Subject: Discharge chamber for our RF ion source

Hello,

We build gridded radio-frequency ion sources for optical coating shops. We need a replaceable discharge chamber: the insulating cup in which the plasma burns, open towards the grids, with gas entering at its closed end. We expect to use about 300 a year. It is a mid-priced consumable, so cost matters, but a cracked chamber ruins a coating run.

The source around it is fixed. The stainless grid mount takes a mouth of 207 mm outside and 194 mm inside diameter. Three retainers, each 5 mm wide, hold the chamber from behind. They stand 3.2 to 3.5 mm behind the mounting plate and reach in to a 204 mm circle. The RF coil starts behind them and has a 203 mm bore; please keep 0.5 mm clear of it even when the chamber sags 0.6 mm sideways. The closed end's outer face lies 56 mm behind the plate. There a ceramic gas isolator with a 13.8 mm nose enters, its tip 53 mm behind the plate. It may arrive 0.6 mm off centre and must find its own way in. Neither end has a gasket, so keep gas leakage low.

The whole chamber sits in vacuum, with argon or oxygen inside at up to 0.01 mbar. Up to 600 W at 13.56 MHz must pass through its side, and the plasma floats at up to 1,000 V. Expect 20 to 300 °C in use and a 150 °C bake. The source may point in any direction, and the retainers are light, so please stay under 0.5 kg.

Whatever is sputtered off the chamber can land on the optics: keep impurities in its material under 100 ppm. Users will strip the metal film in acid and refit the chamber, so nothing should trap gas or liquid.

Regards

---

**What the source demands**

The side must let a 13.56 MHz field through, so metal is out: a closed metal ring would act as a shorted turn. It must also insulate 1,000 V, stay clean in argon and oxygen plasma, and survive uneven heating.

Pressure is a small load. At 0.01 mbar the closed end carries 1 Pa. The real loads are heat, the chamber's own weight on a retainer, and handling.

**Quartz glass against alumina**

Borosilicate glass is cheap, but it contains sodium and boron in percents, far above 100 ppm. That leaves alumina and quartz glass.

Take a region 100 K hotter than its surroundings and fully held by them. The stress is E × expansion × 100 K / (1 − Poisson's ratio). For quartz that is 72,000 × 0.55e-6 × 100 / 0.83 = 4.8 MPa. For alumina it is 370,000 × 7.5e-6 × 100 / 0.78 = 356 MPa, about what alumina can bear at all. Quartz stays below the 6.8 MPa that I allow it under lasting load. Alumina would be the choice for fluorine plasma, but this source runs none.

Clear quartz glass it is, in a grade below 50 ppm of impurities. Its strain point is near 1,120 °C, so 300 °C in use and a 150 °C bake leave it rigid.

**A 3 mm wall between plasma and coil**

The mouth fixes the bore at 194 mm and the coil limits the outside. A 3 mm wall gives a 200 mm body, 1.5 mm from the coil when centred and 0.9 mm after a 0.6 mm sag. A 4 mm wall would leave 0.5 mm when centred and touch the coil when sagged. With a floor to match, it would also bring the chamber to about 0.57 kg, over the limit. A 2 mm wall would be light, but bending strength goes with thickness squared, so it would keep only 44% of the strength against knocks.

If all 600 W ended as heat flowing out through the side alone, the drop across the wall would be 600 W / 0.033 m² × 0.003 m / 1.4 W/mK = 39 K. That bends the wall to about 0.9 MPa. The electric load is 1,000 V over 3 mm, or 0.33 kV/mm, which is slight for quartz: it bears some 4 kV/mm even at 500 °C.

**A lip for the retainers**

The retainers need something to hold outside the coil's bore. A wall thick enough to reach 207 mm all the way down would not enter the coil, so the mouth gets an outward lip, 3.5 mm wide and 3 mm thick. It sits behind the plate with 0.2 to 0.5 mm of play.

That play is deliberate. Over a 200 K rise the lip grows 207 × 0.55e-6 × 200 = 0.02 mm and a stainless mount about 0.7 mm. A rigid clamp would load the quartz with that difference.

The chamber weighs 4.2 N. If one retainer takes it all near the lip's edge, 3.3 mm from the wall, the bending stress is 4.2 × 3.3 / (5 × 3² / 6) = 1.8 MPa, before any rise at the root. A 1 mm root radius softens that corner and still leaves a 2.3 mm flat land underneath. The chamfers are 0.4 mm on the lip's outer edge at the plate, 0.2 mm on its rear edge and 0.8 mm at the bore, which leaves a rim face 5.3 mm wide against the plate.

**One body from two blanks**

Ground from the solid, a blank of 207 by 56 mm weighs 4.1 kg, and nine tenths of it would become waste. Quartz is too stiff when hot to press like bottle glass, and 300 a year would not pay for a mould. Closing a tube down to a flat end by torch gives an uneven floor, just where the isolator needs a hole square to the face.

So the wall is formed from tube and the floor is cut from polished plate, then the two are fused. A domed floor would help only against pressure, and there is almost none. Flat plate is stock and easy to drill.

**A seam that the flame can reach**

The simple joint is a square-edged disc inside a straight tube. It needs a fixture to hold the disc level, and it puts the seam in the corner. Instead the wall's foot turns inward in a heel with radii of 2 mm inside and 5 mm outside. These share a centre, so the glass stays 3 mm thick round the bend. The seam then lies in the flat, with 3 mm of the same glass on both sides, and they heat alike.

The heel ends in two 45° bevels meeting at a rounded nose of 187.4 mm diameter. The floor is a 189 mm disc with a 45° cone 2.5 mm deep. It passes through the 194 mm bore, drops into the upper bevel and centres itself, flush on both faces. The two touch over a band 0.9 mm wide. Below the band a 90° groove about 1.9 mm deep opens outwards; above it a small groove 0.5 mm deep opens inwards. The root is fused from both sides and about 3 g of 2 mm quartz rod fills the grooves flush, so no crevice remains.

If the formed seat strays by 0.3 mm in radius, the disc still overlaps the nose by about 0.5 mm and sits 0.3 mm high or low, which the bead blends.

**Finding the gas isolator**

The hole is 14 mm, which leaves 0.1 mm all round the 13.8 mm nose. A plain hole would catch the nose when the chamber sags. A lead-in on the outer face, 0.7 mm wide and 1.8 mm deep, has a flank 21° from the axis. After its edges are rounded to 0.5 mm, the straight flank catches a nose up to 0.67 mm off centre.

The slope is steep for a reason. With equal friction on flank and rim, the chamber jams when the friction angle reaches (90° − 21°) / 2, a coefficient of about 0.68. A 45° lead-in would jam at 0.41. The price is a short close fit: only about 0.6 mm of the hole is straight.

**Making and assembling it**

1. Cut the floor from plate, core-drill it from both faces, and grind its cone and lead-in. Clean it.
2. Form the wall on a glass lathe: size the tube, flare the lip, and turn the heel in against a grooved graphite roller that shapes both bevels.
3. Stand the wall mouth up and lower the floor in with a suction pad, cone down.
4. Weld inside, turn the chamber over, fuse the root and fill the outer groove.
5. Anneal near 1,200 °C. Grind the lip, etch, and fire-polish lip, seam and hole.
6. Anneal again and check for strain in polarised light. Lap the rim last, since any later heat could warp it. Clean and bag.

Nothing is bought except tube, plate and rod. The source supplies the retainers and the isolator.

**Check against the brief**

- **Mouth and depth:** met, at 207 mm outside, 194 mm bore and 56 mm deep.
- **Retainers:** met when cold; at 300 °C met only if the 0.6 mm sag already counts the mount's growth, and still to be tested hot. The 3 mm lip fits the 3.2 mm space, and at 0.6 mm sag each retainer still has 0.7 mm of flat land when cold. With the mount 200 K hotter, its growth leaves about 0.35 mm, and a mount at 300 °C leaves 0.7 − 0.49 = 0.21 mm. That is why the chamfer on the lip's rear edge is only 0.2 mm, though it chips more easily: at 0.4 mm, a mount at 300 °C would leave almost no land. Whether the sag does count the growth must be checked in the source: if not, another 0.49 mm of sag takes the lip off a retainer, and the buyer must be asked for a mount that holds the hot sag to 0.6 mm.
- **Coil clearance of 0.5 mm:** met when cold, with 0.9 mm after sag, or 0.6 mm if the wall also strays by 0.3 mm. Hot, it hangs on the same question: another 0.49 mm of sag would leave 0.41 mm, a miss that the closer mount would have to prevent.
- **Isolator 0.6 mm off centre:** the flank reaches 0.67 mm, which leaves the hole only 0.07 mm to stray from the lip's centre, so the lip must be ground true to the hole. Entry is still to be tested, because clean ceramic on quartz may exceed a friction of 0.68.
- **Leakage:** to be tested, above all with the source pointing up. The gap round the isolator is only 4.4 mm². With the source pointing up, though, the chamber rests on its retainers and the rim stands 0.2 to 0.5 mm off the plate, a gap of about 120 to 300 mm². That is the cost of never clamping it. But the gas has to cross 5.3 mm of rim face, so even a 0.5 mm gap passes only about a quarter of what an open hole would, like a hole of 300 × 0.24 = 72 mm². If the grids let through just a tenth of the gas that reaches the 29,600 mm² mouth, they pass as much as 2,960 mm², and the rim adds 2.4% to that. The grids' true share must be checked.
- **Mass under 0.5 kg:** met, at 0.43 kg.
- **RF power and 1,000 V:** met by the material and the 3 mm wall; power loss is to be tested in the source.
- **20 to 300 °C and 150 °C bake:** met for the glass itself; the stress from real hot spots is to be tested.
- **Argon and oxygen:** met, as argon is inert and quartz is already an oxide.
- **Impurities under 100 ppm:** met with glass certified below 50 ppm.
- **No traps, acid cleaning:** met once the seam is fused through and filled. Hydrofluoric acid also removes a little quartz, so any etch with it must be short.
- **300 a year:** about six a week, which suits batch glasswork; the maker's lathe and furnace hours are still to be worked out.
- **Cost:** not costed, so open until glass, forming, welding and grinding are priced, which must come before release.

Two weak spots remain. The floor must never hold back the atmosphere: 0.75 × 0.1 MPa × 95² / 3² is 75 MPa, eleven times the allowed stress. And about 15 N on a single retainer brings the lip to its limit, or less, since the root raises the stress, so the retainers must never be tightened onto it.

design.py (build123d, millimetres) builds the pieces and their assembly, and ends with product, the parts list, where each made piece names the folder of its shop programs. Its other words: joins: how the copies of a body hold; order: each copy with the way it comes from, and how far; part_of: the larger machine; yearly: how many are made in a year; spec: the ratings, loads, sizes and flows of such a product.

FILE: design.py
"""Fused quartz discharge chamber of a gridded RF ion source: a lipped wall, fused to a drilled floor."""
from build123d import *


HEIGHT = 56
BORE_D = 194
THICKNESS = 3  # alike in wall and floor, so that both sides of the seam heat evenly
LIP_D = 207  # centres in the source's grid mount; no standard flange
LIP_T = 3  # the source's retainers overlap the lip from behind, with play
LIP_CHAMFER = 0.4  # keeps the ground edges from chipping
LIP_REAR_CHAMFER = 0.2  # smaller, so that the retainers keep some flat land when the grid mount is hot
LIP_ROOT_R = 1  # leaves a flat land for the retainers
MOUTH_CHAMFER = 0.8  # cleans up all round on the flame-formed bore
HEEL_R = 2  # inside, where the wall turns in to meet the floor
NOSE_R = 0.5  # between the heel's two 45 degree bevels, the upper of which seats the floor
SEAT_W = 1  # by which the floor's cone overlaps the seat: the weld's root face
FLOOR_CHAMFER = 0.2  # against chipping
GAS_HOLE_D = 14  # takes the source's gas isolator, without a seal; no standard port
GAS_HOLE_R = 0.5  # its edges are rounded and fire-polished
LEAD_IN_W, LEAD_IN_DEPTH = 0.7, 1.8  # lifts the loosely held cup onto the isolator

BODY_D = BORE_D + 2 * THICKNESS
SEAM_D = BORE_D - 2 * HEEL_R  # the bevels start where the heel runs out
BEVEL = THICKNESS / 2
NOSE_D = SEAM_D - 2 * BEVEL
FLOOR_D = NOSE_D + 2 * SEAT_W
FLOOR_BEVEL = BEVEL + SEAT_W
LIP_Z = HEIGHT - LIP_T
MATERIAL = "quartz glass"


def make_wall():
    """The ring inside the RF coil: a heel with the floor's seat at its foot, and the seating lip at its mouth."""
    nose, seam, bore, body, lip = NOSE_D / 2, SEAM_D / 2, BORE_D / 2, BODY_D / 2, LIP_D / 2
    with BuildPart() as wall:
        with BuildSketch(Plane.XZ) as section:
            Polygon((nose, BEVEL), (seam, 0), (body, 0), (body, LIP_Z), (lip, LIP_Z), (lip, HEIGHT),
                    (bore, HEIGHT), (bore, THICKNESS), (seam, THICKNESS), align=None)
            for corner, radius in [
                ((nose, BEVEL), NOSE_R),
                ((body, 0), HEEL_R + THICKNESS),
                ((bore, THICKNESS), HEEL_R),
                ((body, LIP_Z), LIP_ROOT_R),
            ]:
                fillet(section.vertices().sort_by_distance(corner)[0], radius)
            for corner, size in [
                ((lip, LIP_Z), LIP_REAR_CHAMFER),
                ((lip, HEIGHT), LIP_CHAMFER),
                ((bore, HEIGHT), MOUTH_CHAMFER),
            ]:
                chamfer(section.vertices().sort_by_distance(corner)[0], size)
        revolve(axis=Axis.Z)
    return wall.part


def make_floor():
    """A disc of polished plate with the gas inlet at its centre; its coned edge centres it flush in the heel."""
    hole, edge = GAS_HOLE_D / 2, FLOOR_D / 2
    port = [(hole, THICKNESS), (hole, LEAD_IN_DEPTH), (hole + LEAD_IN_W, 0)]
    with BuildPart() as floor:
        with BuildSketch(Plane.XZ) as section:
            Polygon(*port, (edge, 0), (edge, THICKNESS), align=None)
            for corner in port:
                fillet(section.vertices().sort_by_distance(corner)[0], GAS_HOLE_R)
            for corner, size in [((edge, 0), FLOOR_BEVEL), ((edge, THICKNESS), FLOOR_CHAMFER)]:
                chamfer(section.vertices().sort_by_distance(corner)[0], size)
        revolve(axis=Axis.Z)
    return floor.part


if __name__ == "__main__":
    floor, wall = make_floor(), make_wall()
    assembly = Compound(children=[
        Location((0, 0, 0)) * floor,  # Floor-1
        Location((0, 0, 0)) * wall,  # Wall-1
    ])

product = {
    "name": "Quartz ion source discharge chamber",
    "yearly": 300,
    "part_of": "gridded RF ion source",
    "pieces": {
        "Floor": {"folder": "floor", "material": MATERIAL, "finish": "clear"},
        "Wall": {"folder": "wall", "material": MATERIAL, "finish": "clear"},  # the lapped rim is matt
    },
    # Oxyhydrogen butt weld in a 90 degree double V: the root is fused from both sides,
    # and both grooves are filled flush with 2 mm quartz rod. The filler is not drawn
    "joins": [["Wall-1", "Floor-1", "weld"]],
    # After these steps the cup is annealed, ground at the lip, fire-polished and lapped as one body
    "order": [{"put": ["Wall-1"]}, {"put": ["Floor-1"], "from": [0, 0, 1], "travel": HEIGHT + THICKNESS}],
    "spec": {
        "size": [LIP_D, LIP_D, HEIGHT],
        "grams": 430,
        "mates": [
            ["Wall-1", f"grid mount lip {LIP_D} x {BORE_D}", [0, 0, HEIGHT], [0, 0, 1]],
            ["Floor-1", f"gas isolator hole {GAS_HOLE_D}", [0, 0, 0], [0, 0, -1]],
        ],
        # Both pieces have vacuum on every face. The cup is open at both ends, and must never carry the atmosphere.
        "vacuum": ["Wall-1", "Floor-1"],
        "mbar": 0.001,  # lowest discharge pressure
        "wetted": ["Wall-1", "Floor-1"],
        "meets": ["Ar plasma", "O2 plasma"],
        "range_c": [20, 300],
        "bake_c": 150,
        "watts": 600,  # the source's RF power, which passes through the wall; the cup has no supply
        "flows": [{"of": "argon", "bar": 0.00001, "in": [0, 0, 1], "out": [0, 0, HEIGHT - 1], "bore": 13}],
    },
}
